Subject: 125 A five-pin plug for our rental cables

Hello,

We rent power distribution to building sites and stages. We need a rewirable 125 A, 400 V, five-pin industrial plug with a pilot contact, earth at 6 h, to IEC 60309-1 and -2. We would take 20,000 a year, supplied without cable, and aim for a works cost of €40 each.

It must fit the sockets we own. They take a shroud 81.5 mm outside and 72.5 mm inside, four 10 mm pins and a 12 mm earth pin evenly spaced on a 42.5 mm circle, and a 6 mm pilot in the centre. Shroud and power pins are nominally 71 mm long; the pilot must be at least 25 mm shorter. The socket's collar narrows to 82.3 mm and its sealing rim spans 82 to 99 mm. Round each live contact there is room for insulation 19 mm across and 6.5 mm high. The watertight bayonet ramps need 107 mm between the plug's lugs and a quarter turn.

Our rubber cables are 25 to 49 mm outside, with five flexible cores of 16 to 50 mm² (up to 12 mm across when stripped) and a pilot core of 1 to 2.5 mm². Our electricians rewire with ordinary hand tools and want to reach every terminal without taking the contacts out.

Plugging in takes up to 400 N, the locked socket pulls with up to 400 N, and a 200 N pull must not shift the cable. Earth has to make first. Please keep 6.3 mm of creepage and 5.5 mm of clearance, and a temperature rise under 50 K at full current.

The plugs lie in rain and sun at -25 to +40 °C and get dropped on concrete. Locked in a socket they must be IP67. One person handles them, so no more than 1.6 kg, 340 mm long and 145 mm across.

Regards

---

**What the plug has to carry**

- Plugging: 400 N over five pins, 80 N each, pushing the contacts towards the cable.
- Locking: 400 N from the socket's ramps, 200 N on each of two lugs.
- Cable: 200 N outwards, on any diameter from 25 to 49 mm.
- Current: 125 A through a 10 mm pin of 78.5 mm², or 1.6 A/mm². In brass that is about 1 W per loaded pin (0.066 µΩm × 72 mm / 78.5 mm² × 125²).

**Decisions**

1. **Pin tips behind the shroud's mouth.** The shroud is 73 mm deep and the power pins stand 69 mm out of the contact face, 2 mm either side of nominal. The tips therefore lie 4 mm inside the mouth, where a fall on a flat floor does not reach them. The pilot stands out 29 mm, 40 mm less than the power pins. The step at the shroud's root is 82.0 mm across, to enter the 82.3 mm collar. Behind it sits a 2.5 mm EPDM face gasket, 98.6 mm outside, for the socket's rim.

2. **A nylon housing.** I compare PA6 with die-cast aluminium. The grip alone holds about 110 cm³, so aluminium at the same wall adds some 170 g. That uses most of the 200 g in hand before the hub, ring and nut are counted. A metal shell would also need bonding to earth. Light-stabilised, flame-retardant PA6 avoids both and comes out of the mould finished, which suits the cost aim.

3. **Housing screws inside the locking ring.** The lugs need 107 mm between them, so the ring goes round everything and reaches 131 mm. An 8 mm screw boss outside it would make 147 mm, over the limit. The four M4 screws sit instead on a 51 mm radius, behind the flange.

4. **A ring trapped without extra parts.** The ring's lip turns between the front housing's flange and the body, with 0.6 mm end play. Its lugs reach in further than the flange's edge. A notch and an opposite relief let the ring pass when it is shifted 2.7 mm sideways. Once the body's neck fills the lip, only 0.3 mm of shift is left. The lugs slope at 7°; tan 7° is 0.12, so ordinary dry friction between plastics, 0.2 or more, keeps the ring locked.

5. **A body that slides back.** If the body screwed onto the front on a large thread, closing it would twist the wired cores. A plain spigot joint does not. With the body drawn back along the cable, the terminals stand free behind the spigot and all their screws are reached from the side. An O-ring of 2.5 mm cord seals the joint at 22 % squeeze. At 0.6 Nm each M4 screw clamps with about 750 N (0.6 / (0.2 × 0.004)). The body's bosses press on the inserts' 8 mm heads at 23 MPa, so tightening does not draw the inserts out.

6. **Screw terminals in one piece with the pins.** Crimped lugs for 50 mm² need a heavy press tool, which the electricians may not have on site. Each power pin ends in a 20 mm barrel with a 12.2 mm bore and two M10 set screws. Run right down, a screw leaves about 12.6 mm² beneath it, so a 16 mm² core is still clamped. Earth and live pins share this terminal and the same bar. Free-cutting brass serves the cost aim better than copper, which machines slowly.

7. **Distance between terminals.** Pin centres are 25.0 mm apart. At the joint between contact carrier and terminal cover, 20 mm barrels would leave only 5.0 mm of creepage. The barrels are turned down to 18 mm there, which gives 7.0 mm. Collars 19 mm across and 6.5 mm high lengthen the path at the contact face. Carrier and cover are PA6-GF30 V0, for stiffness near warm terminals.

8. **One gland for 25 to 49 mm.** A separate seal followed by a saddle about as long as the cable is thick would bring the plug to some 350 mm. Instead, one nut closes a ring of nylon fingers on a rubber seal, which both seals and holds. The nut travels 12.5 mm on a cone of slope 0.6, so the fingers' heels close 7.5 mm a side. A 25 mm cable in the 50 mm bore would leave 12.5 mm a side, too much. Three nested rubber rings reduce the bore to 43, 36 and 29 mm, and the gap is then at most 3.5 mm a side. A pull on the cable draws the fingers further into the cone.

**Making 20,000 a year**

- Front housing, body, ring, nut, collet, carrier and cover: injection moulded, with 0.6° draft on most faces. The front housing needs a slide behind the key's nose. The body lies in the parting face, so the mould halves form its outside thread. The nut needs an unscrewing core, and a slide for the boss of its locking screw, whose hole is then tapped.
- Pins: turned from bar, bored, cross-drilled, tapped and nickel plated.
- Cable seal and its rings: compression moulded EPDM.
- Face gasket: cut from EPDM strip with a steel-rule die.
- Bought: ten M10 × 16 set screws, one M5 × 6 stainless set screw for the nut, one M3 × 8 pilot screw, three 4.2 × 16 and two 2.9 × 13 tapping screws, four M4 × 25 screws with wave washers and headed inserts, one 83 × 2.5 O-ring.

**Putting it together**

1. Heat-set the inserts in the flange.
2. Pass the ring over the flange from behind, one lug through the notch; stretch the face gasket into its groove.
3. Load the pins into the carrier, screw on the cover, start the terminal screws.
4. Slide this insert into the front housing. Two bosses admit it only with the earth beside the key. Drive the two fixing screws.
5. Fit the O-ring, the body, and its washers and screws.
6. Fit the seal, its three rings, the collet, the nut and its locking screw.

**Check against the brief**

- Length: met, 303.5 of 340 mm with the nut just touching the fingers, shorter when tightened.
- Width: met, 131 of 145 mm over the ring.
- Mass: met, about 1.4 of 1.6 kg; the five power pins make up roughly 0.63 kg.
- Pilot at least 25 mm shorter: met, 40 mm.
- Fit in the sockets: pin circle, pin diameters, collars and the 107 mm between the lugs are as given, and the ring turns without a stop. The shroud has its given diameters at the root; draft and a lead-in make them 79.8 and 73.9 mm at the mouth. That taper, the lengths 2 mm off nominal and the key, with a nose 7 mm wide, are to be tested with a gauge.
- Earth first: to be tested. Earth and live pins are equally long, so the order rests on the depth of the socket's sleeves.
- Terminals reached with the contacts in place: met once the body is drawn back.
- Ordinary hand tools: met for all screws; missed for the gland nut, whose final 20 Nm takes a wrench that opens to 83 mm. Before release, nut and body must each get a hold for a screwdriver as a lever, 100 N at 200 mm; the strength of these holds has to be worked out.
- Core sizes: met for 16 to 50 mm², up to 12 mm across in a 12.2 mm bore; the pilot's 3.5 mm bore takes 2.5 mm², but its M3 screw leaves about 1 mm² beneath it, so a 1 mm² core is hardly gripped. The wiring instructions have it folded double, which puts 2 mm² under the screw; that grip is to be tested.
- Creepage and clearance: 7.0 mm at the carrier joint; the wired plug is to be tested.
- Plugging force: the body's eight ribs back the cover at about 10 MPa, but stand 0.3 mm behind it, so the two fixing screws take the push first. Their hold in the nylon is to be worked out, and the whole tested.
- Locking pull: about 25 MPa at the lugs' roots; to be tested.
- Cable pull of 200 N: to be tested. I estimate that the jaws reach the thinnest cable for each ring after 3.3 to 5.8 mm of nut travel (2 to 3.5 mm a side / 0.6) and hold it some way beyond.
- Temperature rise, IP67, drops and weather from -25 to +40 °C: to be tested.
- IEC 60309-1 and -2 as a whole: open until the type tests are done.
- Cost: not costed; the €40 is to be checked against quotes before release. Moulded housings, brass bar, a shared terminal and one gland for all cables serve it.

Trade-offs: only friction holds the locking ring; it is to be tried wet and shaken, and if it slips the ring needs a catch. Friction alone would not do for the gland nut: one that works loose frees the cable and lets water in at 400 V. An M5 set screw through the nut therefore locks it on the body's thread, wherever it stops. At 0.3 Nm it presses with about 300 N (0.3 / (0.2 × 0.005)), and its 3.5 mm point always meets a crest of the 3 mm thread; whether the nylon thread stands this over repeated rewiring must be tried. The electrician must slacken this screw before turning the nut, and can forget to tighten it again; before release this lock must be made to engage by itself. The model does not yet have the holds for the screwdriver on nut and body. The electrician must take out the right seal rings, and can lose them; the rings must still be marked with their cable sizes, and the buyer asked about spares. Sealing depends on the nut being tightened to 20 Nm; how much less still seals has to be measured.

design.py (build123d, millimetres) builds the pieces and their assembly, and ends with product, the parts list, where each made piece names the folder of its shop programs. Its other words: bodies: what moves as one, the first standing still; joins: how the copies of a body hold; joints: a tree, each at 0 in the pose drawn; flexible: thin and springy; stops: copies that meet at the end of a range; order: each copy with the way it comes from, and how far; show: about six seconds of the product at work; stands: false if it is held, hung or bolted down; comes_out: pulls right out; bends: pressed aside as the other moves; yearly: how many are made in a year; spec: the ratings, loads, sizes and flows of such a product; turn: leaves its place by turning; tools: tool points with their payload.

FILE: design.py
"""CEE cable plug, 125 A, 400 V, 3P+N+PE with pilot, 6 h, IP67.
Each piece is drawn about its own z axis, which points to the cable; the housings' +y points to the key."""
from math import cos, radians, sin, tan

from build123d import *


TAPER = 0.6  # degrees of draft
DRAFT = tan(radians(TAPER))
SHUT_OFF = tan(radians(3.5))  # where steel closes on steel
PLAY = 0.3  # between mouldings

# Mating face, IEC 60309-2, 125 A, five poles, earth at 6 h; shroud and pins lie 2 mm either side of the nominal length, 71
SHROUD_R, SHROUD_BORE_R, SHROUD_DEPTH = 40.75, 36.25, 73
MOUTH_R, LEAD_IN = 39.9, 12
PIN_CIRCLE_R, PIN_LENGTH, PHASE_D, EARTH_D = 21.25, 69, 10, 12  # circle and diameters are the standard's
PILOT_D, PILOT_LENGTH = 6, 29
KEY_ANGLE, KEY_W, KEY_H, KEY_L, KEY_NOSE = 90, 6, 3, 18, 2.5
POLES = [KEY_ANGLE + 72 * k for k in range(5)]  # earth first

# Front housing
ROOT_R, THROAT_Z = 41, 68  # the step at the shroud's root is low, to enter the narrowest socket collar, 82.3
FLANGE_R, FLANGE_FRONT, FLANGE_BACK, FLANGE_WEB = 57.8, 73, 81.5, 3.5
GASKET_R, GASKET_T = 49.3, 2.5
GASKET_BORE_R, GASKET_SEAT_R = 39.65, 40.8  # stretched 3 % into a groove behind that step
NOTCH_ANGLE, NOTCH_W, RECESS_W, NOTCH_SIDE = 240, 65, 72, 34  # flared cuts: widths of the cutters at their wide end, outside the flange's rim, side angle
NOTCH_R, RELIEF_R = 50.6, 56  # deep enough for the ring to pass without tilting
NOTCH_RECESS, RELIEF_RECESS = 3.5, 1.2
SPIGOT_R, SPIGOT_BORE_R = 42, 38.4
SPIGOT_ROOT = FLANGE_FRONT + FLANGE_WEB
O_RING_D, CORD, GROOVE_R = 83, 2.5, 46.3  # O-ring, and the groove for the body's lip
O_RING_LEAD, O_RING_ROOM = 2, 3.5  # the lip's lead-in, and the width of the O-ring's room behind it
FIXING_R, FIXINGS, FIXING_D, FIXING_L = 39, (198, 342), 2.9, 13  # screws that hold the contact insert on the spigot
INDEX_R, INDEX_H, INDEX_W = 38, 4, 6  # their bosses let the insert in one way only, with the earth at 6 h
BOLT_CIRCLE_R, BOLT_ANGLE, BOLTS, BOLT_D, BOLT_L = 51, 15, 4, 4, 25  # housing screws, 0.6 Nm
BOLT_ANGLES = [BOLT_ANGLE + 360 * k / BOLTS for k in range(BOLTS)]
INSERT_D, INSERT_L, INSERT_HEAD_D, INSERT_HEAD_T = 5.6, 6, 8, 0.8  # the body's bosses bear on the heads
BOSS_D, INSERT_WEB, HUB_WEB, WASHER_D, WASHER_T = 8, 11, 3.6, 9, 0.5

# Pins and terminals
BARREL_D, BARREL_L = 20, 44
SHANK_D, SHANK_L, SHANK_FLAT = 18, 15, 7.5  # thinner, for 7 mm of creepage in the joint of carrier and cover
CORE_D, CORE_DEPTH, CORE_OFFSET, CORE_MOUTH = 12.2, 27, 2, 13.4  # for 16 to 50 mm2 (IEC 60309-1 gauge 12), off centre for a long thread
CLAMP_Z, CLAMP_D, CLAMP_PITCH, CLAMP_L = (23, 35.5), 10, 1.5, 16  # screws that nearly fill the bore, 6 Nm, from the pin's shoulder
CLAMP_IN, PILOT_CLAMP_IN = 4, 1  # the screws' tips in their bores, as delivered
PHASE_TIP, EARTH_TIP, PILOT_TIP, EDGE, ROOT_FILLET = 3, 2, 2, 0.5, 0.3
PILOT_COLLAR_D, PILOT_FLAT, PILOT_STEM_D, PILOT_BACK = 10, 4.2, 8, 58
PILOT_CORE_D, PILOT_CORE_DEPTH, PILOT_CORE_OFFSET, PILOT_CORE_MOUTH = 3.5, 9, 1, 4.1  # bore for 1 to 2.5 mm2
PILOT_CLAMP_Z, PILOT_CLAMP_D, PILOT_CLAMP_PITCH, PILOT_CLAMP_L = 53.5, 3, 0.5, 8

# Contact carrier and terminal cover
PLATE, SLEEVE = 3, 2
CARRIER_L = 17
COLLAR_R, COLLAR_H = 9.5, 6.5  # they enter the counterbores of the socket's insert
COVER_SCREW_R, COVER_SCREWS, COVER_SCREW_D, COVER_SCREW_L = 32, (54, 126, 270), 4.2, 16
WINDOW_W, GATE_FLAT = CLAMP_D + 1, 0.3
PILOT_COLLAR_L = CARRIER_L - PLATE - PLAY
POCKET_R, HOOD_BORE_R, HOOD_R = SHANK_D / 2 + 0.2, BARREL_D / 2 + 0.45, BARREL_D / 2 + 1.9
POCKET_L = BARREL_L - (CARRIER_L - PLATE) + PLAY

# Bayonet ring
RING_R, RING_WALL_R, RING_BORE_R, RING_RIM = 65.5, 63.8, 60.4, 2.5
LIP_Z, LIP_T, LIP_R = 24, 3, 55.3
RING_L = LIP_Z + LIP_T
LUG_R, LUG_SPAN, LUG_T = 53.5, 27, 5.5
LUG_SLOPE = 7  # degrees, flat enough to stay locked
RING_RIBS, RIB_W = 10, 3.8
EJECTOR_R, EJECTORS, EJECTOR_D = 62, (60, 120, 240, 300), 6

# Body, from the face that seats on the flange
HUB_R, BEAD_R, HUB_L, WALL = 56.3, 57.7, 20, 3.3
GRIP = [(45.2, HUB_L + 1), (41.2, 58), (39.3, 81), (37.5, 109), (36.1, 135), (35.2, 163)]  # r, z; a line at each inner row
MARK_ANGLE = -14
SEAT_Z, SEAT_R, TAIL_BORE_R = 166.5, 33.6, 35
STOP_RIB_ANGLES, STOP_RIB_L = (30, 66), 40  # from each bolt
THREAD_R, PITCH, THREAD_Z = 39, 3, 167  # M78 x 3

# Cable gland, for cables of 25 to 49 mm
ENTRY_R = 25
SEAL_FLANGE, SEAL_SQUEEZE, SEAL_FIT, SEAL_GRIP = 5, 1, 0.4, 15  # 55 Shore A
SEAL_BORES, SEAL_BEAD = (14.5, 18, 21.5, 25), 0.8  # radii of the rings and the seal, for cables to 29, 36, 43 and 49 mm
FINGERS, FINGER_T, NECK_Z, JAW_Z, HEEL_Z, CLAW_Z, COLLET_L = 18, 1.6, 4.5, 22, 37, 41, 43
SLOT_ROOT, SLOT_TIP, CHANNEL_W = 1.5, 3.4, 4.8  # between the fingers, which close side by side, and in each jaw's back
HEEL_R = 33  # the nut's cone bears on the heels
FOOT_L, TOOTH_R, TOOTH_W = 3.5, 33.7, 3  # a tooth of the body under each finger keeps the collet from turning
CLAW = [(27.5, COLLET_L), (27.65, CLAW_Z)]
COLLET_BORE = [(28.85, CLAW_Z), (29.6, CLAW_Z - SEAL_GRIP), (31.55, JAW_Z), (32.5, 0)]
CONE_Z, CONE_SLOPE, NUT_TRAVEL = 50.5, 0.6, 12.5  # closes the jaws up to 15 mm across; tightened to 20 Nm
CONE_END = CONE_Z + (THREAD_R - ENTRY_R) / CONE_SLOPE
NUT_RIM_R, NUT_RIM_Z, NUT_R, NUT_L, PAD_END, CAP_END, FLUTE_W = 44.5, 1.5, 41.3, 75, 29, 58, 12
FINS, FIN_T, FIN_BEVEL = 12, 2.8, 3.5
LOCK_D, LOCK_L, LOCK_Z = 5, 6, 35  # locking screw, 0.3 Nm, over the body's thread throughout the nut's travel
LOCK_R, LOCK_BOSS_D = 45.2, 9  # its boss stays within the hexagon, clear of the wrench

# Places along the plug, from the shroud's mouth
AXIS_HEIGHT = RING_R
SHOULDER_AT = SHROUD_DEPTH + PLATE
COVER_AT = SHROUD_DEPTH + CARRIER_L
O_RING_AT = SPIGOT_ROOT + O_RING_LEAD
RING_AT = FLANGE_BACK + PLAY - LIP_Z
SEAL_AT = FLANGE_BACK + SEAT_Z - SEAL_SQUEEZE
COLLET_AT = SEAL_AT + SEAL_FLANGE
SEAL_RINGS_AT = COLLET_AT + CLAW_Z - SEAL_GRIP
NUT_AT = COLLET_AT + HEEL_Z - CONE_Z - (THREAD_R - HEEL_R) / CONE_SLOPE
THREAD_END = NUT_AT + CONE_Z - NUT_TRAVEL - FLANGE_BACK


def outline(*points, plane=Plane.XZ):
    """A closed sketch through (u, v) or (u, v, corner radius)."""
    with BuildSketch(plane) as sketch:
        Polygon(*[p[:2] for p in points], align=None)
        for u, v, radius in (p for p in points if len(p) == 3):
            fillet(sketch.vertices().sort_by_distance((u, v, 0))[0], radius)
    return sketch.sketch


def spots(radius, angles):
    """Places on a circle, each with its +x outward."""
    return Locations(*[Rot(Z=angle) * Pos(radius, 0) for angle in angles])


def sector(inner, outer, span):
    """A piece of a ring, astride +x."""
    with BuildSketch() as sketch:
        Circle(outer)
        Circle(inner, mode=Mode.SUBTRACT)
        half = 2 * outer * tan(radians(span / 2))
        Polygon((0, 0), (2 * outer, -half), (2 * outer, half), align=None, mode=Mode.INTERSECT)
    return sketch.sketch


def drafted(sketch, length, taper=TAPER):
    """Each face of the sketch drawn out along z, with draft on its sides."""
    neutral = Plane(sketch.faces()[0].center(), z_dir=(0, 0, length))
    prisms = [Solid.extrude(face, (0, 0, length)) for face in sketch.faces()]
    return [prism.draft(prism.faces().filter_by(Axis.Z, reverse=True), neutral, taper) for prism in prisms]


def roots(builder):
    """The edges at which sleeves and bosses stand on a plate."""
    back = builder.faces().filter_by(Axis.Z).filter_by_position(Axis.Z, PLATE - 0.1, PLATE + 0.1)[0]
    return back.inner_wires().edges()


def ribbed_pockets(inner, outer, web):
    """A ring of pockets, parted by the four screw bosses in their webs and two ribs between each pair."""
    with BuildSketch() as pockets:
        Circle(outer)
        Circle(inner, mode=Mode.SUBTRACT)
        with spots(BOLT_CIRCLE_R, BOLT_ANGLES):
            Circle(BOSS_D / 2, mode=Mode.SUBTRACT)
            Rectangle(16, web, mode=Mode.SUBTRACT)
        with PolarLocations(BOLT_CIRCLE_R, 3 * BOLTS, BOLT_ANGLE):
            Rectangle(16, 1.8, mode=Mode.SUBTRACT)
        fillet(pockets.vertices(), 0.5)
    return pockets.sketch


def make_front_housing():
    groove, ledge, step = FLANGE_FRONT - GASKET_T, SHROUD_DEPTH - PLAY, SPIGOT_R + 1.6
    with BuildPart() as housing:
        revolve(outline(
            (SHROUD_BORE_R + 0.7, 0, 0.5), (MOUTH_R, 0, 0.4), (MOUTH_R + LEAD_IN * DRAFT, LEAD_IN),
            (SHROUD_R - (THROAT_Z - LEAD_IN) * DRAFT, LEAD_IN), (SHROUD_R, THROAT_Z), (ROOT_R - 0.02, THROAT_Z + 0.2),
            (ROOT_R, groove - 0.4), (GASKET_SEAT_R, groove), (GASKET_SEAT_R + 0.02, FLANGE_FRONT, 0.3),
            (FLANGE_R - 0.1, FLANGE_FRONT), (FLANGE_R, FLANGE_BACK), (GROOVE_R + 0.1, FLANGE_BACK), (GROOVE_R, SPIGOT_ROOT),
            (step + 0.05, SPIGOT_ROOT), (step, O_RING_AT), (SPIGOT_R, O_RING_AT, 0.3), (SPIGOT_R - 0.12, COVER_AT, 0.5),
            (SPIGOT_BORE_R + 0.2, COVER_AT, 0.5), (SPIGOT_BORE_R, ledge), (SHROUD_BORE_R + 0.9, ledge), (SHROUD_BORE_R, THROAT_Z)))
        # Key: a nose at the mouth, and a solid ridge behind it, slim enough not to sink
        for width, height, length in ((KEY_W + 1, KEY_H + 1, KEY_NOSE), (KEY_W - 1, KEY_H, KEY_L)):
            with BuildSketch():
                with spots(SHROUD_R + height - width, [KEY_ANGLE]):
                    SlotOverall(2 * width, width)
                Circle(MOUTH_R - 1, mode=Mode.SUBTRACT)
            extrude(amount=length)
        # Bosses that index the carrier and take the fixing screws
        with BuildSketch(Plane.XY.offset(THROAT_Z), mode=Mode.PRIVATE) as bosses, spots(INDEX_R, FIXINGS):
            RectangleRounded(INDEX_H, INDEX_W, 1)
        add(drafted(bosses.sketch, COVER_AT - THROAT_Z))
        with BuildSketch(Plane.XY.offset(COVER_AT)), spots(FIXING_R, FIXINGS):
            Circle(0.42 * FIXING_D)
        extrude(amount=-FIXING_L, taper=TAPER, mode=Mode.SUBTRACT)
        # Ribbed pockets and insert holes in the flange's back
        with BuildSketch(Plane.XY.offset(FLANGE_BACK), mode=Mode.PRIVATE) as pockets:
            add(ribbed_pockets(GROOVE_R - 1, RELIEF_R - 1.8, INSERT_WEB))
            with spots(GASKET_R + 2, [NOTCH_ANGLE]):
                Trapezoid(RECESS_W + 6, 20, NOTCH_SIDE, rotation=90, mode=Mode.SUBTRACT)
        add(drafted(pockets.sketch, SPIGOT_ROOT - FLANGE_BACK), mode=Mode.SUBTRACT)
        with Locations((0, 0, FLANGE_BACK)), spots(BOLT_CIRCLE_R, BOLT_ANGLES):
            CounterBoreHole(INSERT_D / 2, INSERT_HEAD_D / 2, INSERT_HEAD_T, INSERT_L + 1)
        # A notch and a relief opposite it, each in a recess, let the ring's lugs pass the flange
        for angle, radius, recess in ((NOTCH_ANGLE, NOTCH_R, NOTCH_RECESS), (NOTCH_ANGLE - 180, RELIEF_R, RELIEF_RECESS)):
            for inner, width, depth in ((GASKET_R + 0.1, RECESS_W, recess), (radius - 0.1, NOTCH_W, FLANGE_BACK - FLANGE_FRONT)):
                with BuildSketch(Plane.XY.offset(FLANGE_FRONT), mode=Mode.PRIVATE) as cut:
                    with spots(GASKET_R + 2, [angle]):
                        Trapezoid(width, 20, NOTCH_SIDE, rotation=90)
                    Circle(inner, mode=Mode.SUBTRACT)
                add(drafted(cut.sketch, depth), mode=Mode.SUBTRACT)
    return housing.part


def make_face_gasket():
    with BuildPart() as gasket:
        with BuildSketch():
            Circle(GASKET_R)
            Circle(GASKET_BORE_R, mode=Mode.SUBTRACT)
        extrude(amount=GASKET_T)
    return gasket.part


def lug_windows():
    """The room behind both lugs, from their sloping backs out through the lip"""
    half, top = 15, RING_L + 1
    rise, wide = half * tan(radians(LUG_SLOPE)), half + top * SHUT_OFF
    with BuildPart() as windows:
        for turn in (0, 180):
            extrude(outline((-half, LUG_T - rise), (half, LUG_T + rise), (wide, top), (-wide, top), plane=Plane.YZ.rotated((0, 0, turn))), RING_R)
        revolve(outline((LUG_R - 1, 0), (RING_BORE_R + 0.3, 0), (RING_BORE_R + 0.6, top), (LUG_R - 3, top)), mode=Mode.INTERSECT)
        # Each lug is cored out beside the rail that rides on the socket
        with BuildSketch(Plane.XY.offset(LUG_T + 3), mode=Mode.PRIVATE) as hollows:
            with PolarLocations(0, 2, 2):
                add(sector(LUG_R + 3.3, RING_BORE_R + 0.1, LUG_SPAN - 9))
        add(drafted(hollows.sketch, -LUG_T))
    return windows.part


def make_bayonet_ring():
    mouth = RING_BORE_R + 0.2
    with BuildPart() as ring:
        revolve(outline(
            (mouth + 1.6, 0), (RING_R, 0), (RING_R - 0.05, RING_RIM, 0.6), (RING_WALL_R + 0.25, RING_RIM), (RING_WALL_R, LIP_Z),
            (RING_WALL_R - 1.2, RING_L), (LIP_R + 0.05, RING_L), (LIP_R, LIP_Z), (RING_BORE_R, LIP_Z, 0.8), (mouth, 2)))
        # Grip ribs
        with BuildSketch(Plane.XY.offset(1), mode=Mode.PRIVATE) as ribs:
            with PolarLocations(RING_R - 2.1, RING_RIBS, 180 / RING_RIBS):
                RectangleRounded(4, RIB_W, 0.8)
        add(drafted(ribs.sketch, RING_L - 1))
        # Two wedge lugs for the ramps of an IEC 60309-2 watertight socket
        with BuildSketch(Plane.XY.offset(LUG_T + 3), mode=Mode.PRIVATE) as lugs:
            with PolarLocations(0, 2):
                add(sector(LUG_R, RING_WALL_R - 0.3, LUG_SPAN))
            fillet(lugs.vertices(), 1)
        add([lug.chamfer(0.6, None, lug.edges().group_by(Axis.Z)[0]) for lug in drafted(lugs.sketch, -LUG_T - 3)])
        add(lug_windows(), mode=Mode.SUBTRACT)
        # Ejector marks in the front face
        with BuildSketch(), spots(EJECTOR_R, EJECTORS):
            Circle(EJECTOR_D / 2)
        extrude(amount=0.2, mode=Mode.SUBTRACT)
    return ring.part


def hub_back(x):
    """The hub's back falls away from the mould's seam."""
    return HUB_L - abs(x) * DRAFT


def make_body():
    lip, neck = SPIGOT_ROOT + PLAY - FLANGE_BACK, LIP_T + 2 * PLAY
    lip_r, seal_r, bore_r = GROOVE_R - PLAY / 2, SPIGOT_R + 0.78 * CORD, SPIGOT_R + 0.25
    shoulder, ledge, tail = O_RING_AT + O_RING_ROOM - FLANGE_BACK, COLLET_AT - FLANGE_BACK, THREAD_END + 4
    lines = [p for r, z in GRIP[1:-1] for p in ((r + 0.1, z - 2.5), (r - 0.2, z - 0.2), (r, z))]
    with BuildPart() as body:
        # Hub: sealing lip, the neck that the ring turns on, bead and index mark
        revolve(outline((0, lip), (lip_r, lip), (lip_r + 0.05, 0), (LIP_R - PLAY, 0), (LIP_R - PLAY, neck), (HUB_R, neck),
                        (HUB_R, HUB_L - 3), (BEAD_R, HUB_L - 3, 0.8), (BEAD_R, HUB_L + 0.2, 1.2), (0, HUB_L + 0.2)))
        extrude(outline(*[(x, hub_back(x)) for x in (-RING_R, 0, RING_R)], (0, 2 * HUB_L)), RING_R, both=True, mode=Mode.SUBTRACT)
        with BuildSketch(Plane.XY.offset(neck + 2)), spots(HUB_R + 0.6, [MARK_ANGLE]):
            Trapezoid(5, 2, 65, rotation=-90)
        extrude(amount=HUB_L - neck - 3)
        # Grip and threaded tail
        revolve(outline((0, HUB_L - 1), (GRIP[0][0] + 1.3, HUB_L - 1), GRIP[0], *lines, GRIP[-1],
                        (THREAD_R, THREAD_Z), (THREAD_R, THREAD_END), (THREAD_R - 4 * CONE_SLOPE, tail), (0, tail)))
        # The inside: O-ring seat, ribs that back the cover, wiring room, the cable seal's seat and lead-in, and a ledge that stops the collet
        with BuildPart(mode=Mode.SUBTRACT):
            revolve(outline(
                (0, lip), (seal_r + 0.85, lip), (seal_r + 0.03, lip + O_RING_LEAD), (seal_r, shoulder), (bore_r + 0.1, shoulder),
                (bore_r - 0.1, HUB_L - 3), *[(r - WALL, z) for r, z in GRIP[:-1]], (GRIP[-1][0] - WALL, SEAT_Z - 3, 1),
                (ENTRY_R + 1.5, SEAT_Z - 3, 1), (ENTRY_R + 1, SEAT_Z), (SEAT_R, SEAT_Z), (SEAT_R + 0.03, ledge - 1),
                (SEAT_R + SEAL_FIT + 0.1, ledge), (TAIL_BORE_R, ledge), (TAIL_BORE_R + 0.25, tail), (0, tail)))
            with BuildSketch(Plane.XY.offset(COVER_AT + PLATE + PLAY - FLANGE_BACK + STOP_RIB_L), mode=Mode.PRIVATE) as ribs:
                with spots(SPIGOT_R, [bolt + angle for bolt in BOLT_ANGLES for angle in STOP_RIB_ANGLES]):
                    Rectangle(6, 3)
            add(drafted(ribs.sketch, -STOP_RIB_L), mode=Mode.SUBTRACT)
        # Teeth on the ledge
        with BuildSketch(Plane.XY.offset(ledge - 1), mode=Mode.PRIVATE) as teeth, PolarLocations(TOOTH_R + 1, FINGERS, 180 / FINGERS):
            Rectangle(2, TOOTH_W)
        add([tooth.chamfer(0.6, None, tooth.edges().group_by(Axis.Z)[-1]) for tooth in drafted(teeth.sketch, 1 + FOOT_L - PLAY)])
        # Ribbed pockets and screw holes in the hub
        add(drafted(ribbed_pockets(GROOVE_R, LIP_R - 2.1, HUB_WEB), HUB_L - 3.2), mode=Mode.SUBTRACT)
        with BuildSketch(), spots(BOLT_CIRCLE_R, BOLT_ANGLES):
            Circle(BOLT_D / 2 + 0.38)
        extrude(amount=HUB_L, taper=TAPER, mode=Mode.SUBTRACT)
    return body.part


def make_contact_carrier():
    with BuildPart() as carrier:
        with BuildSketch():
            Circle(SPIGOT_BORE_R - 0.15)
            with spots(INDEX_R, FIXINGS):
                RectangleRounded(INDEX_H + PLAY, INDEX_W + PLAY, 1, mode=Mode.SUBTRACT)
            with Locations((SPIGOT_BORE_R - 0.15, 0)):  # flat for the gate
                Rectangle(2 * GATE_FLAT, SPIGOT_R, mode=Mode.SUBTRACT)
        extrude(amount=PLATE)
        # Collars lengthen the creepage path round the live pins
        with BuildSketch(mode=Mode.PRIVATE) as collars, spots(PIN_CIRCLE_R, POLES[1:]):
            Circle(COLLAR_R)
        add(drafted(collars.sketch, -COLLAR_H, 2))
        # Sleeves and screw bosses
        with BuildSketch(Plane.XY.offset(PLATE)):
            Circle(PILOT_COLLAR_D / 2 + 0.3 + SLEEVE)
            with spots(PIN_CIRCLE_R, POLES):
                Circle(POCKET_R + SLEEVE)
            with spots(COVER_SCREW_R, COVER_SCREWS):
                Circle(4.5)
        extrude(amount=CARRIER_L - PLATE, taper=1)
        fillet(roots(carrier), 0.5)
        # Screw holes, and pockets with a flat that keeps the terminal screws facing outward
        with BuildSketch(Plane.XY.offset(CARRIER_L), mode=Mode.PRIVATE) as pockets:
            Circle(PILOT_COLLAR_D / 2 + 0.45)
            with spots(PILOT_FLAT + 1.4, [KEY_ANGLE + 180]):
                Rectangle(2, PILOT_COLLAR_D, mode=Mode.SUBTRACT)
            with spots(PIN_CIRCLE_R, POLES):
                Circle(POCKET_R + 0.25)
            with spots(PIN_CIRCLE_R + SHANK_FLAT + 1.4, POLES):
                Rectangle(2, SHANK_D, mode=Mode.SUBTRACT)
            with spots(COVER_SCREW_R, COVER_SCREWS):
                Circle(1.8)
        add(drafted(pockets.sketch, PLATE - CARRIER_L, 0.8), mode=Mode.SUBTRACT)
        # The collars are cored from behind
        with BuildSketch(Plane.XY.offset(PLATE), mode=Mode.PRIVATE) as hollows, spots(PIN_CIRCLE_R, POLES[1:]):
            Circle(COLLAR_R - 2.7)
        add(drafted(hollows.sketch, -COLLAR_H, 2), mode=Mode.SUBTRACT)
        Hole((PILOT_D + PLAY) / 2)
        for angles, diameter in ((POLES[:1], EARTH_D), (POLES[1:], PHASE_D)):
            with spots(PIN_CIRCLE_R, angles):
                Hole((diameter + PLAY) / 2)
    return carrier.part


def screw_windows():
    """The way of the terminal screws through the five hoods"""
    top, wall = WINDOW_W / 2, PIN_CIRCLE_R + HOOD_R
    foot = top + POCKET_L * SHUT_OFF
    with BuildPart() as windows:
        for angle in POLES:
            extrude(outline((-foot, 0), (foot, 0), (top, POCKET_L - 1, 2), (-top, POCKET_L - 1, 2),
                            plane=Plane.YZ.rotated((0, 0, angle)).offset(PIN_CIRCLE_R)), BARREL_D)
        revolve(outline((0, 0), (wall + POCKET_L * SHUT_OFF, 0), (wall, POCKET_L), (0, POCKET_L)), mode=Mode.INTERSECT)
    return windows.part


def make_terminal_cover():
    """Traps the pins and hoods each terminal; the pilot's terminal stands in a tower above them"""
    tower, pilot_screw = (z - (CARRIER_L - PLATE) for z in (PILOT_BACK + 2, PILOT_CLAMP_Z))
    with BuildPart() as cover:
        with BuildSketch():
            Circle(SPIGOT_R - 0.1)
            with Locations((SPIGOT_R, 0)):  # flat for the gate
                Rectangle(2, SPIGOT_R, mode=Mode.SUBTRACT)
        extrude(amount=PLATE, taper=1)
        with BuildSketch(Plane.XY.offset(PLATE)):
            with spots(PIN_CIRCLE_R, POLES):
                Circle(HOOD_R)
        extrude(amount=POCKET_L + 2.5 - PLATE, taper=TAPER)
        fillet(cover.edges().group_by(Axis.Z)[-1], 1.5)
        with BuildSketch(Plane.XY.offset(PLATE)):
            Circle(PILOT_STEM_D / 2 + 0.8 + SLEEVE)
        extrude(amount=tower - PLATE, taper=TAPER)
        fillet(roots(cover), 0.3)
        # Pockets, screw windows and entries for the cores
        with BuildSketch():
            with spots(PIN_CIRCLE_R, POLES):
                Circle(HOOD_BORE_R)
        extrude(amount=POCKET_L, taper=TAPER, mode=Mode.SUBTRACT)
        add(screw_windows(), mode=Mode.SUBTRACT)
        with Locations((0, 0, POCKET_L + 2.5)), spots(PIN_CIRCLE_R - CORE_OFFSET, POLES):
            CounterSinkHole(CORE_MOUTH / 2 - PLAY, CORE_MOUTH / 2 + 0.8, 3)
        # The tower's bore, and a notch for the pilot's screw
        with BuildSketch(Plane.XY.offset(tower)):
            Circle(PILOT_STEM_D / 2 + 0.7)
        extrude(amount=-tower, taper=TAPER, mode=Mode.SUBTRACT)
        extrude(outline((-3.2, pilot_screw - 3.4, 2), (3.2, pilot_screw - 3.4, 2), (3.4, tower), (-3.4, tower)), PILOT_STEM_D, mode=Mode.SUBTRACT)
        with spots(COVER_SCREW_R, COVER_SCREWS):
            Hole(COVER_SCREW_D / 2 + PLAY)
        with spots(FIXING_R, FIXINGS):
            Hole(FIXING_D / 2 + PLAY)
    return cover.part


def contact_pin(diameter, tip):
    """An IEC 60309-2 pin with its tunnel terminal; z = 0 is the shoulder, the screws come from +x."""
    front, shank, r = -PIN_LENGTH - PLATE, SHANK_D / 2, BARREL_D / 2
    with BuildPart() as pin:
        revolve(outline((0, front), (diameter / 2, front, tip), (diameter / 2, 0, ROOT_FILLET), (shank - EDGE, 0), (shank, EDGE),
                        (shank, SHANK_L), (r, SHANK_L + r - shank), (r, BARREL_L - EDGE), (r - EDGE, BARREL_L), (0, BARREL_L)))
        with Locations((SHANK_FLAT, 0, 0)):
            Box(r, BARREL_D, SHANK_L, align=(Align.MIN, Align.CENTER, Align.MIN), mode=Mode.SUBTRACT)
        with Locations((-CORE_OFFSET, 0, BARREL_L)):
            CounterSinkHole(CORE_D / 2, CORE_MOUTH / 2, CORE_DEPTH, 90)
        with BuildSketch(Plane.YZ.offset(-CORE_OFFSET)), Locations(*[(0, z) for z in CLAMP_Z]):
            Circle(CLAMP_D / 2)
        extrude(amount=BARREL_D, mode=Mode.SUBTRACT)
    return pin.part


def make_phase_pin():
    return contact_pin(PHASE_D, PHASE_TIP)


def make_earth_pin():
    return contact_pin(EARTH_D, EARTH_TIP)


def make_pilot_pin():
    front, collar, stem = -PILOT_LENGTH - PLATE, PILOT_COLLAR_D / 2, PILOT_STEM_D / 2
    with BuildPart() as pin:
        revolve(outline((0, front), (PILOT_D / 2, front, PILOT_TIP), (PILOT_D / 2, 0, ROOT_FILLET), (collar - EDGE, 0), (collar, EDGE),
                        (collar, PILOT_COLLAR_L - EDGE), (collar - EDGE, PILOT_COLLAR_L), (stem, PILOT_COLLAR_L),
                        (stem, PILOT_BACK - EDGE), (stem - EDGE, PILOT_BACK), (0, PILOT_BACK)))
        with Locations((PILOT_FLAT, 0, 0)):
            Box(collar, PILOT_COLLAR_D, PILOT_COLLAR_L, align=(Align.MIN, Align.CENTER, Align.MIN), mode=Mode.SUBTRACT)
        with Locations((-PILOT_CORE_OFFSET, 0, PILOT_BACK)):
            CounterSinkHole(PILOT_CORE_D / 2, PILOT_CORE_MOUTH / 2, PILOT_CORE_DEPTH, 90)
        with BuildSketch(Plane.YZ), Locations((0, PILOT_CLAMP_Z)):
            Circle(PILOT_CLAMP_D / 2)
        extrude(amount=collar, mode=Mode.SUBTRACT)
    return pin.part


def beaded(r, start=0):
    """The line on which two rubbers of the gland nest: a bead of the inner one lies in a groove of the outer."""
    middle, crest = start + SEAL_GRIP / 2, r + SEAL_BEAD
    return [(r, start, 0.5), (r, middle - 1.2), (crest, middle - 0.7), (crest, middle + 0.7), (r, middle + 1.2), (r, start + SEAL_GRIP, 0.5)]


def make_cable_seal():
    """A flanged bush for the thickest cables; rings are buttoned into it for the thinner ones"""
    grip = SEAL_FLANGE + CLAW_Z - SEAL_GRIP
    skin = [(r + SEAL_FIT, SEAL_FLANGE + z) for r, z in reversed(COLLET_BORE)]
    with BuildPart() as seal:
        revolve(outline((SEAT_R - 3.6, 0), (SEAT_R + SEAL_FIT, 0), (SEAT_R + SEAL_FIT, SEAL_FLANGE, 0.3), *skin,
                        *reversed(beaded(SEAL_BORES[-1], grip)), (SEAT_R - 4.4, grip - 5)))
    return seal.part


def seal_ring(bore, outside):
    """A removable ring of the cable seal, which lies in the next without a gap"""
    with BuildPart() as ring:
        revolve(outline(*beaded(outside), *reversed(beaded(bore))))
    return ring.part


def make_inner_seal_ring():
    return seal_ring(*SEAL_BORES[0:2])


def make_middle_seal_ring():
    return seal_ring(*SEAL_BORES[1:3])


def make_outer_seal_ring():
    return seal_ring(*SEAL_BORES[2:4])


def make_collet():
    """A ring of fingers on a splined foot: each has a thin neck that bends, a stiff jaw, and a claw over the seal's end"""
    foot, (jaw, neck) = TOOTH_R - PLAY / 2, (r + FINGER_T for r, _ in COLLET_BORE[2:])
    with BuildPart() as collet:
        revolve(outline((foot - 0.05, 0), (foot, FOOT_L), (neck - 0.15, FOOT_L), (jaw, JAW_Z), (HEEL_R, HEEL_Z),
                        (HEEL_R - 3.9, COLLET_L), *CLAW, *COLLET_BORE))
        with BuildSketch(Plane.XY.offset(FOOT_L), mode=Mode.PRIVATE) as splines:
            Circle(TAIL_BORE_R - PLAY / 2)
            Circle(foot - 0.5, mode=Mode.SUBTRACT)
            with PolarLocations(TOOTH_R, FINGERS, 180 / FINGERS):
                Rectangle(4, TOOTH_W + 2 * PLAY, mode=Mode.SUBTRACT)
        add(drafted(splines.sketch, -FOOT_L))
        for k in range(FINGERS):
            extrude(outline((-SLOT_ROOT / 2, NECK_Z, 0.6), (SLOT_ROOT / 2, NECK_Z, 0.6), (SLOT_TIP / 2, COLLET_L), (-SLOT_TIP / 2, COLLET_L),
                            plane=Plane.YZ.rotated((0, 0, 360 * k / FINGERS))), THREAD_R, mode=Mode.SUBTRACT)
        # Each jaw is a channel, whose two ribs meet the cone
        with BuildPart(mode=Mode.SUBTRACT):
            with BuildSketch(Plane.XY.offset(COLLET_L), mode=Mode.PRIVATE) as channels, PolarLocations(HEEL_R - 1, FINGERS, 180 / FINGERS):
                Rectangle(6, CHANNEL_W)
            add(drafted(channels.sketch, JAW_Z - COLLET_L))
            back = [(r + FINGER_T, z + 1) for r, z in COLLET_BORE[:3]]
            revolve(outline((0, 2 * COLLET_L), *back, (THREAD_R, JAW_Z), (0, JAW_Z - 1)), mode=Mode.SUBTRACT)
    return collet.part


def make_gland_nut():
    with BuildPart() as nut:
        # Six grip pads: a hexagon with fluted corners
        with BuildSketch(Plane.XY.offset(3), mode=Mode.PRIVATE) as pads:
            RegularPolygon(NUT_R + 0.2, 6, major_radius=False)
            Circle(NUT_RIM_R - 0.4, mode=Mode.INTERSECT)
            with PolarLocations(NUT_R + 2.4, 6):
                Trapezoid(FLUTE_W, 4, 70, rotation=90, mode=Mode.SUBTRACT)
            fillet(pads.vertices(), 0.6)
        add(drafted(pads.sketch, PAD_END - 3))
        # Rim, cap and bevelled fins
        revolve(outline((0, 0), (NUT_RIM_R - 2.5, 0), (NUT_RIM_R, NUT_RIM_Z), (NUT_RIM_R - 0.05, 4), (NUT_R + 0.1, 4),
                        (NUT_R - 0.45, CAP_END, 5), (ENTRY_R + 3.5, NUT_L - 2), (ENTRY_R + 3.4, NUT_L), (0, NUT_L)))
        with BuildSketch(Plane.XY.offset(CONE_Z), mode=Mode.PRIVATE) as fins:
            with PolarLocations(NUT_R - 7.5, FINS, 180 / FINS):
                RectangleRounded(14, FIN_T, 1)
        add(drafted(fins.sketch, NUT_L - CONE_Z))
        revolve(outline((NUT_R, NUT_L - FIN_BEVEL), (NUT_R, NUT_L), (NUT_R - FIN_BEVEL, NUT_L)), mode=Mode.SUBTRACT)
        # Boss for the locking screw, in line with a flute
        with Locations(Pos(THREAD_R, 0, LOCK_Z) * Rot(Y=90)):
            Cone(LOCK_BOSS_D / 2 + 0.1, LOCK_BOSS_D / 2, LOCK_R - THREAD_R, align=(Align.CENTER, Align.CENTER, Align.MIN))
        # Thread, cone and cable entry
        revolve(outline((0, 0), (THREAD_R + 0.4, 0), (THREAD_R, 3), (THREAD_R, CONE_Z),
                        (ENTRY_R, CONE_END), (ENTRY_R + 0.5, NUT_L), (0, NUT_L)), mode=Mode.SUBTRACT)
        with BuildSketch(Plane.YZ), Locations((0, LOCK_Z)):
            Circle(LOCK_D / 2)
        extrude(amount=RING_R, mode=Mode.SUBTRACT)
    return nut.part


def make_set_screw(diameter=CLAMP_D, length=CLAMP_L):
    with BuildPart() as screw:
        Cylinder(diameter / 2, length, align=(Align.CENTER, Align.CENTER, Align.MAX))
        chamfer(screw.edges().filter_by(GeomType.CIRCLE), 0.6)
        with BuildSketch():
            RegularPolygon(diameter / 4, 6, major_radius=False)
        extrude(amount=-0.62 * diameter, mode=Mode.SUBTRACT)
    return screw.part


def make_pan_screw(diameter, length, head_d, head_h, point=0.4):
    r = diameter / 2
    with BuildPart() as screw:
        revolve(outline((0, -length), (r - point / 2, -length), (r, point - length), (r, 0), (head_d / 2, 0), (head_d / 2, head_h, head_h / 2), (0, head_h)))
        with BuildSketch(Plane.XY.offset(head_h)), PolarLocations(0, 2, 0, 180):
            Rectangle(diameter, diameter / 5)
        extrude(amount=-head_h / 2, mode=Mode.SUBTRACT)
    return screw.part


def make_insert():
    """A headed heat-set insert, drawn at the size of its hole, without its 6.3 knurl"""
    with BuildPart() as insert:
        for diameter, length in ((INSERT_D, INSERT_L), (INSERT_HEAD_D, INSERT_HEAD_T)):
            Cylinder(diameter / 2, length, align=(Align.CENTER, Align.CENTER, Align.MAX))
        Hole(BOLT_D / 2)
    return insert.part


def make_spring_washer():
    """A wave washer, drawn flat"""
    with BuildPart() as washer:
        Cylinder(WASHER_D / 2, WASHER_T, align=(Align.CENTER, Align.CENTER, Align.MIN))
        Hole((BOLT_D + 0.3) / 2)
    return washer.part


def make_o_ring():
    with BuildPart() as ring:
        Torus((O_RING_D + CORD) / 2, CORD / 2)
    return ring.part


def at(station, angle=0, radius=0):
    """A place along the plug, which lies along +y with its key down."""
    return Location((0, station, AXIS_HEIGHT), (-90, 0, 0)) * Rot(Z=angle) * Pos(radius, 0, 0)


def on_axis(station):
    return [0, station, AXIS_HEIGHT]


def outward(angle):
    return [cos(radians(angle)), 0, -sin(radians(angle))]


CLAMPS = [(angle, SHOULDER_AT + z) for angle in POLES for z in CLAMP_Z]
CLAMP_R = PIN_CIRCLE_R - CORE_OFFSET + CORE_D / 2 + CLAMP_L - CLAMP_IN  # the screw's top
PILOT_CLAMP_R = PILOT_CORE_D / 2 - PILOT_CORE_OFFSET + PILOT_CLAMP_L - PILOT_CLAMP_IN  # under the screw's head
BOLT_SEATS = [(angle, FLANGE_BACK + hub_back(BOLT_CIRCLE_R * cos(radians(angle)))) for angle in BOLT_ANGLES]

if __name__ == "__main__":
    phase_pin, set_screw, insert, washer = make_phase_pin(), make_set_screw(), make_insert(), make_spring_washer()
    housing_screw, cover_screw = make_pan_screw(BOLT_D, BOLT_L, 8, 3.1), make_pan_screw(COVER_SCREW_D, COVER_SCREW_L, 8, 3.5, 3.4)
    pilot_screw, fixing_screw = make_pan_screw(PILOT_CLAMP_D, PILOT_CLAMP_L, 5.6, 2.4), make_pan_screw(FIXING_D, FIXING_L, 5.5, 2.4, 2.3)
    # Rubber pieces are drawn at their free size, into what stretches or squeezes them
    assembly = Compound(children=[
        at(0) * make_front_housing(),  # Front housing-1
        at(FLANGE_FRONT - GASKET_T) * make_face_gasket(),  # Face gasket-1
        at(RING_AT) * make_bayonet_ring(),  # Bayonet ring-1
        at(SHROUD_DEPTH) * make_contact_carrier(),  # Contact carrier-1
        at(COVER_AT) * make_terminal_cover(),  # Terminal cover-1
        at(SHOULDER_AT, KEY_ANGLE, PIN_CIRCLE_R) * make_earth_pin(),  # Earth pin-1
        *[at(SHOULDER_AT, angle, PIN_CIRCLE_R) * phase_pin for angle in POLES[1:]],  # Phase pin
        at(SHOULDER_AT, KEY_ANGLE + 180) * make_pilot_pin(),  # Pilot pin-1
        *[at(station, angle, CLAMP_R) * Rot(Y=90) * set_screw for angle, station in CLAMPS],  # Terminal screw
        at(SHOULDER_AT + PILOT_CLAMP_Z, KEY_ANGLE + 180, PILOT_CLAMP_R) * Rot(Y=90) * pilot_screw,  # Pilot screw-1
        *[at(COVER_AT + PLATE, angle, COVER_SCREW_R) * cover_screw for angle in COVER_SCREWS],  # Cover screw
        *[at(COVER_AT + PLATE, angle, FIXING_R) * fixing_screw for angle in FIXINGS],  # Fixing screw
        at(O_RING_AT + O_RING_ROOM / 2) * make_o_ring(),  # Housing O-ring-1
        *[at(FLANGE_BACK, angle, BOLT_CIRCLE_R) * insert for angle in BOLT_ANGLES],  # Insert
        at(FLANGE_BACK) * make_body(),  # Body-1
        *[at(station, angle, BOLT_CIRCLE_R) * washer for angle, station in BOLT_SEATS],  # Spring washer
        *[at(station + WASHER_T, angle, BOLT_CIRCLE_R) * housing_screw for angle, station in BOLT_SEATS],  # Housing screw
        at(SEAL_AT) * make_cable_seal(),  # Cable seal-1
        at(SEAL_RINGS_AT) * make_outer_seal_ring(),  # Outer seal ring-1
        at(SEAL_RINGS_AT) * make_middle_seal_ring(),  # Middle seal ring-1
        at(SEAL_RINGS_AT) * make_inner_seal_ring(),  # Inner seal ring-1
        at(COLLET_AT) * make_collet(),  # Collet-1
        at(NUT_AT) * make_gland_nut(),  # Gland nut-1
        at(NUT_AT + LOCK_Z, 0, LOCK_R) * Rot(Y=90) * make_set_screw(LOCK_D, LOCK_L),  # Locking screw-1
    ])


def copies(name, count):
    return [f"{name}-{k + 1}" for k in range(count)]


GREY, FRONT, REAR = "#9aa5ae plastic", [0, -1, 0], [0, 1, 0]
GLAND_THREAD = {"d": 2 * THREAD_R, "pitch": PITCH}
BODY_THREAD = {"male": True, **GLAND_THREAD, "from": [0, 0, THREAD_Z], "to": [0, 0, THREAD_END]}
NUT_THREAD = {"male": False, **GLAND_THREAD, "from": [0, 0, 3], "to": [0, 0, CONE_Z]}

product = {
    "name": "CEE plug 125 A, 5-pin, IP67",
    "yearly": 20000,
    # The red and grey polyamide is a light-stabilised grade
    "pieces": {
        "Front housing": {"folder": "front_housing", "material": "PA6 V0", "finish": "#c8352b plastic"},
        "Face gasket": {"folder": "face_gasket", "material": "rubber EPDM", "finish": "black rubber"},
        "Bayonet ring": {"folder": "bayonet_ring", "material": "PA6 V0", "finish": GREY},
        "Contact carrier": {"folder": "contact_carrier", "material": "PA6-GF30 V0", "finish": "black plastic"},
        "Terminal cover": {"folder": "terminal_cover", "material": "PA6-GF30 V0", "finish": "black plastic"},
        "Earth pin": {"folder": "earth_pin", "material": "brass C360", "finish": "nickel"},
        "Phase pin": {"folder": "phase_pin", "material": "brass C360", "finish": "nickel"},  # L1, L2, L3 and N
        "Pilot pin": {"folder": "pilot_pin", "material": "brass C360", "finish": "nickel"},
        "Body": {"folder": "body", "material": "PA6 V0", "finish": GREY, "threads": [BODY_THREAD]},
        "Cable seal": {"folder": "cable_seal", "material": "rubber EPDM", "finish": "black rubber"},
        "Outer seal ring": {"folder": "outer_seal_ring", "material": "rubber EPDM", "finish": "black rubber"},
        "Middle seal ring": {"folder": "middle_seal_ring", "material": "rubber EPDM", "finish": "black rubber"},
        "Inner seal ring": {"folder": "inner_seal_ring", "material": "rubber EPDM", "finish": "black rubber"},
        "Collet": {"folder": "collet", "material": "PA6 V0", "finish": GREY, "flexible": True},  # only the fingers' thin necks bend
        "Gland nut": {"folder": "gland_nut", "material": "PA6 V0", "finish": GREY, "threads": [NUT_THREAD]},
        "Terminal screw": {"bought": "ISO4026 M10x16", "finish": "zinc steel"},
        "Pilot screw": {"bought": "ISO7045 M3x8"},
        "Cover screw": {"bought": "TAPPING 4.2x16"},
        "Fixing screw": {"bought": "TAPPING 2.9x13"},
        "Locking screw": {"bought": "ISO4026 M5x6", "material": "stainless steel 304", "finish": "stainless steel"},
        "Housing screw": {"bought": "ISO7045 M4x25", "material": "stainless steel 304", "finish": "stainless steel"},
        "Spring washer": {"bought": "DIN137 M4", "material": "stainless steel 301", "finish": "stainless steel"},
        "Insert": {"bought": "headed knurled heat-set insert M4 x 6", "material": "brass C360", "finish": "brass",
                   "threads": [{"male": False, "d": BOLT_D, "pitch": 0.7, "from": [0, 0, 0], "to": [0, 0, -INSERT_L]}]},
        "Housing O-ring": {"bought": "ORING 83x2.5", "material": "rubber EPDM"},
    },
    "bodies": {"plug": ["Front housing-1"], "ring": ["Bayonet ring-1"], "nut": ["Gland nut-1", "Locking screw-1"]},
    "joins": [
        ["Face gasket-1", "Front housing-1", "press"],  # stretched into its groove
        ["Housing O-ring-1", "Front housing-1", "press"],  # stretched onto the spigot, and squeezed by the body's lip
        ["Cable seal-1", "Body-1", "press"], ["Collet-1", "Cable seal-1", "press"],  # push fits by hand, which the nut keeps in
        ["Outer seal ring-1", "Cable seal-1", "snap"], ["Middle seal ring-1", "Outer seal ring-1", "snap"],
        ["Inner seal ring-1", "Middle seal ring-1", "snap"],
        *[[name, "Front housing-1", "press"] for name in copies("Insert", BOLTS)],  # knurled and heat-set
    ],
    "joints": [
        {"name": "bayonet", "type": "hinge", "on": "plug", "moves": "ring", "at": on_axis(RING_AT + LIP_Z), "axis": FRONT},
        {"name": "gland", "type": "screw", "on": "plug", "moves": "nut", "at": on_axis(SEAL_AT), "axis": FRONT, "pitch": PITCH,
         "range": [-360 * 13, 360 * NUT_TRAVEL / PITCH], "comes_out": True},
    ],
    "stops": [{"joint": "gland", "at": 360 * NUT_TRAVEL / PITCH, "between": ["Gland nut-1", "Body-1"]}],
    "bends": [["Collet-1", "Gland nut-1"], ["Cable seal-1", "Gland nut-1"]],  # the nut closes the seal through the collet's jaws
    "order": [
        {"put": ["Front housing-1"]},
        {"put": copies("Insert", BOLTS), "from": REAR, "travel": 20},
        # The ring comes from behind, off centre, one lug through the notch and the other past the relief
        {"put": ["Bayonet ring-1"], "turn": {"at": on_axis(RING_AT), "axis": REAR, "angle": NOTCH_ANGLE - 180},
         "path": [[(LUG_R - NOTCH_R - 0.2) * v for v in outward(NOTCH_ANGLE - 180)], [0, 45, 0]]},
        {"put": ["Face gasket-1"], "from": FRONT, "travel": 80},
        {"group": "contacts", "steps": [
            {"put": ["Contact carrier-1"]},
            {"put": ["Earth pin-1", *copies("Phase pin", 4), "Pilot pin-1"], "from": REAR, "travel": 95},
            {"put": ["Terminal cover-1"], "from": REAR, "travel": 55},
            {"put": copies("Cover screw", len(COVER_SCREWS)), "from": REAR, "travel": 60},
            *[{"put": [f"Terminal screw-{k + 1}"], "from": outward(angle), "travel": 25} for k, (angle, _) in enumerate(CLAMPS)],
            {"put": ["Pilot screw-1"], "from": outward(KEY_ANGLE + 180), "travel": 45}]},
        {"put": ["@contacts"], "from": REAR, "travel": 95},
        {"put": copies("Fixing screw", len(FIXINGS)), "from": REAR, "travel": 60},
        {"put": ["Housing O-ring-1"], "from": REAR, "travel": 65},
        {"put": ["Body-1"], "from": REAR, "travel": 65},
        {"put": copies("Spring washer", BOLTS), "from": REAR, "travel": 15},
        {"put": copies("Housing screw", BOLTS), "from": REAR, "travel": 35},
        {"put": ["Cable seal-1"], "from": REAR, "travel": 45},
        *[{"put": [f"{ring} seal ring-1"], "from": REAR, "travel": 20} for ring in ("Outer", "Middle", "Inner")],
        {"put": ["Collet-1"], "from": REAR, "travel": 50},
        {"put": ["Gland nut-1"], "from": REAR, "travel": 75},
        {"put": ["Locking screw-1"], "from": outward(0), "travel": 15},
    ],
    "show": [{"move": {"gland": -720}, "seconds": 1.2}, {"move": {"gland": 540}, "seconds": 2},
             {"move": {"bayonet": 180}, "seconds": 1.6}, {"move": {"bayonet": 0, "gland": 0}, "seconds": 1.4}],
    "stands": False,  # held in the hand or by its socket
    "spec": {
        "mates": [["Contact carrier-1", "CEE 125 5 plug"]],  # with the pins and the front housing's shroud
        "swap": {"pull": REAR, "grip": "Body-1", "release": "bayonet", "live": False, "tools": False},
        # 10 kA holds behind the supply's fuse, and IP67 once locked in a socket and closed on a cable
        "volts": 400, "amps": 125, "hz": 50, "ka": 10, "watts_lost": 10, "ip": "IP67", "celsius": [-25, 80],
        "size": [131, 303, 131], "grams": 1400,
        # Plugging force shared by five pins, the socket's pull on the ring, and the cable's on the gland
        "loads": [{"on": "Phase pin-1", "newtons": 80, "way": REAR}, {"on": "Bayonet ring-1", "newtons": 400, "way": FRONT},
                  {"on": "Gland nut-1", "newtons": 200, "way": REAR}, {"on": "Collet-1", "newtons": 200, "way": REAR}],
    },
}
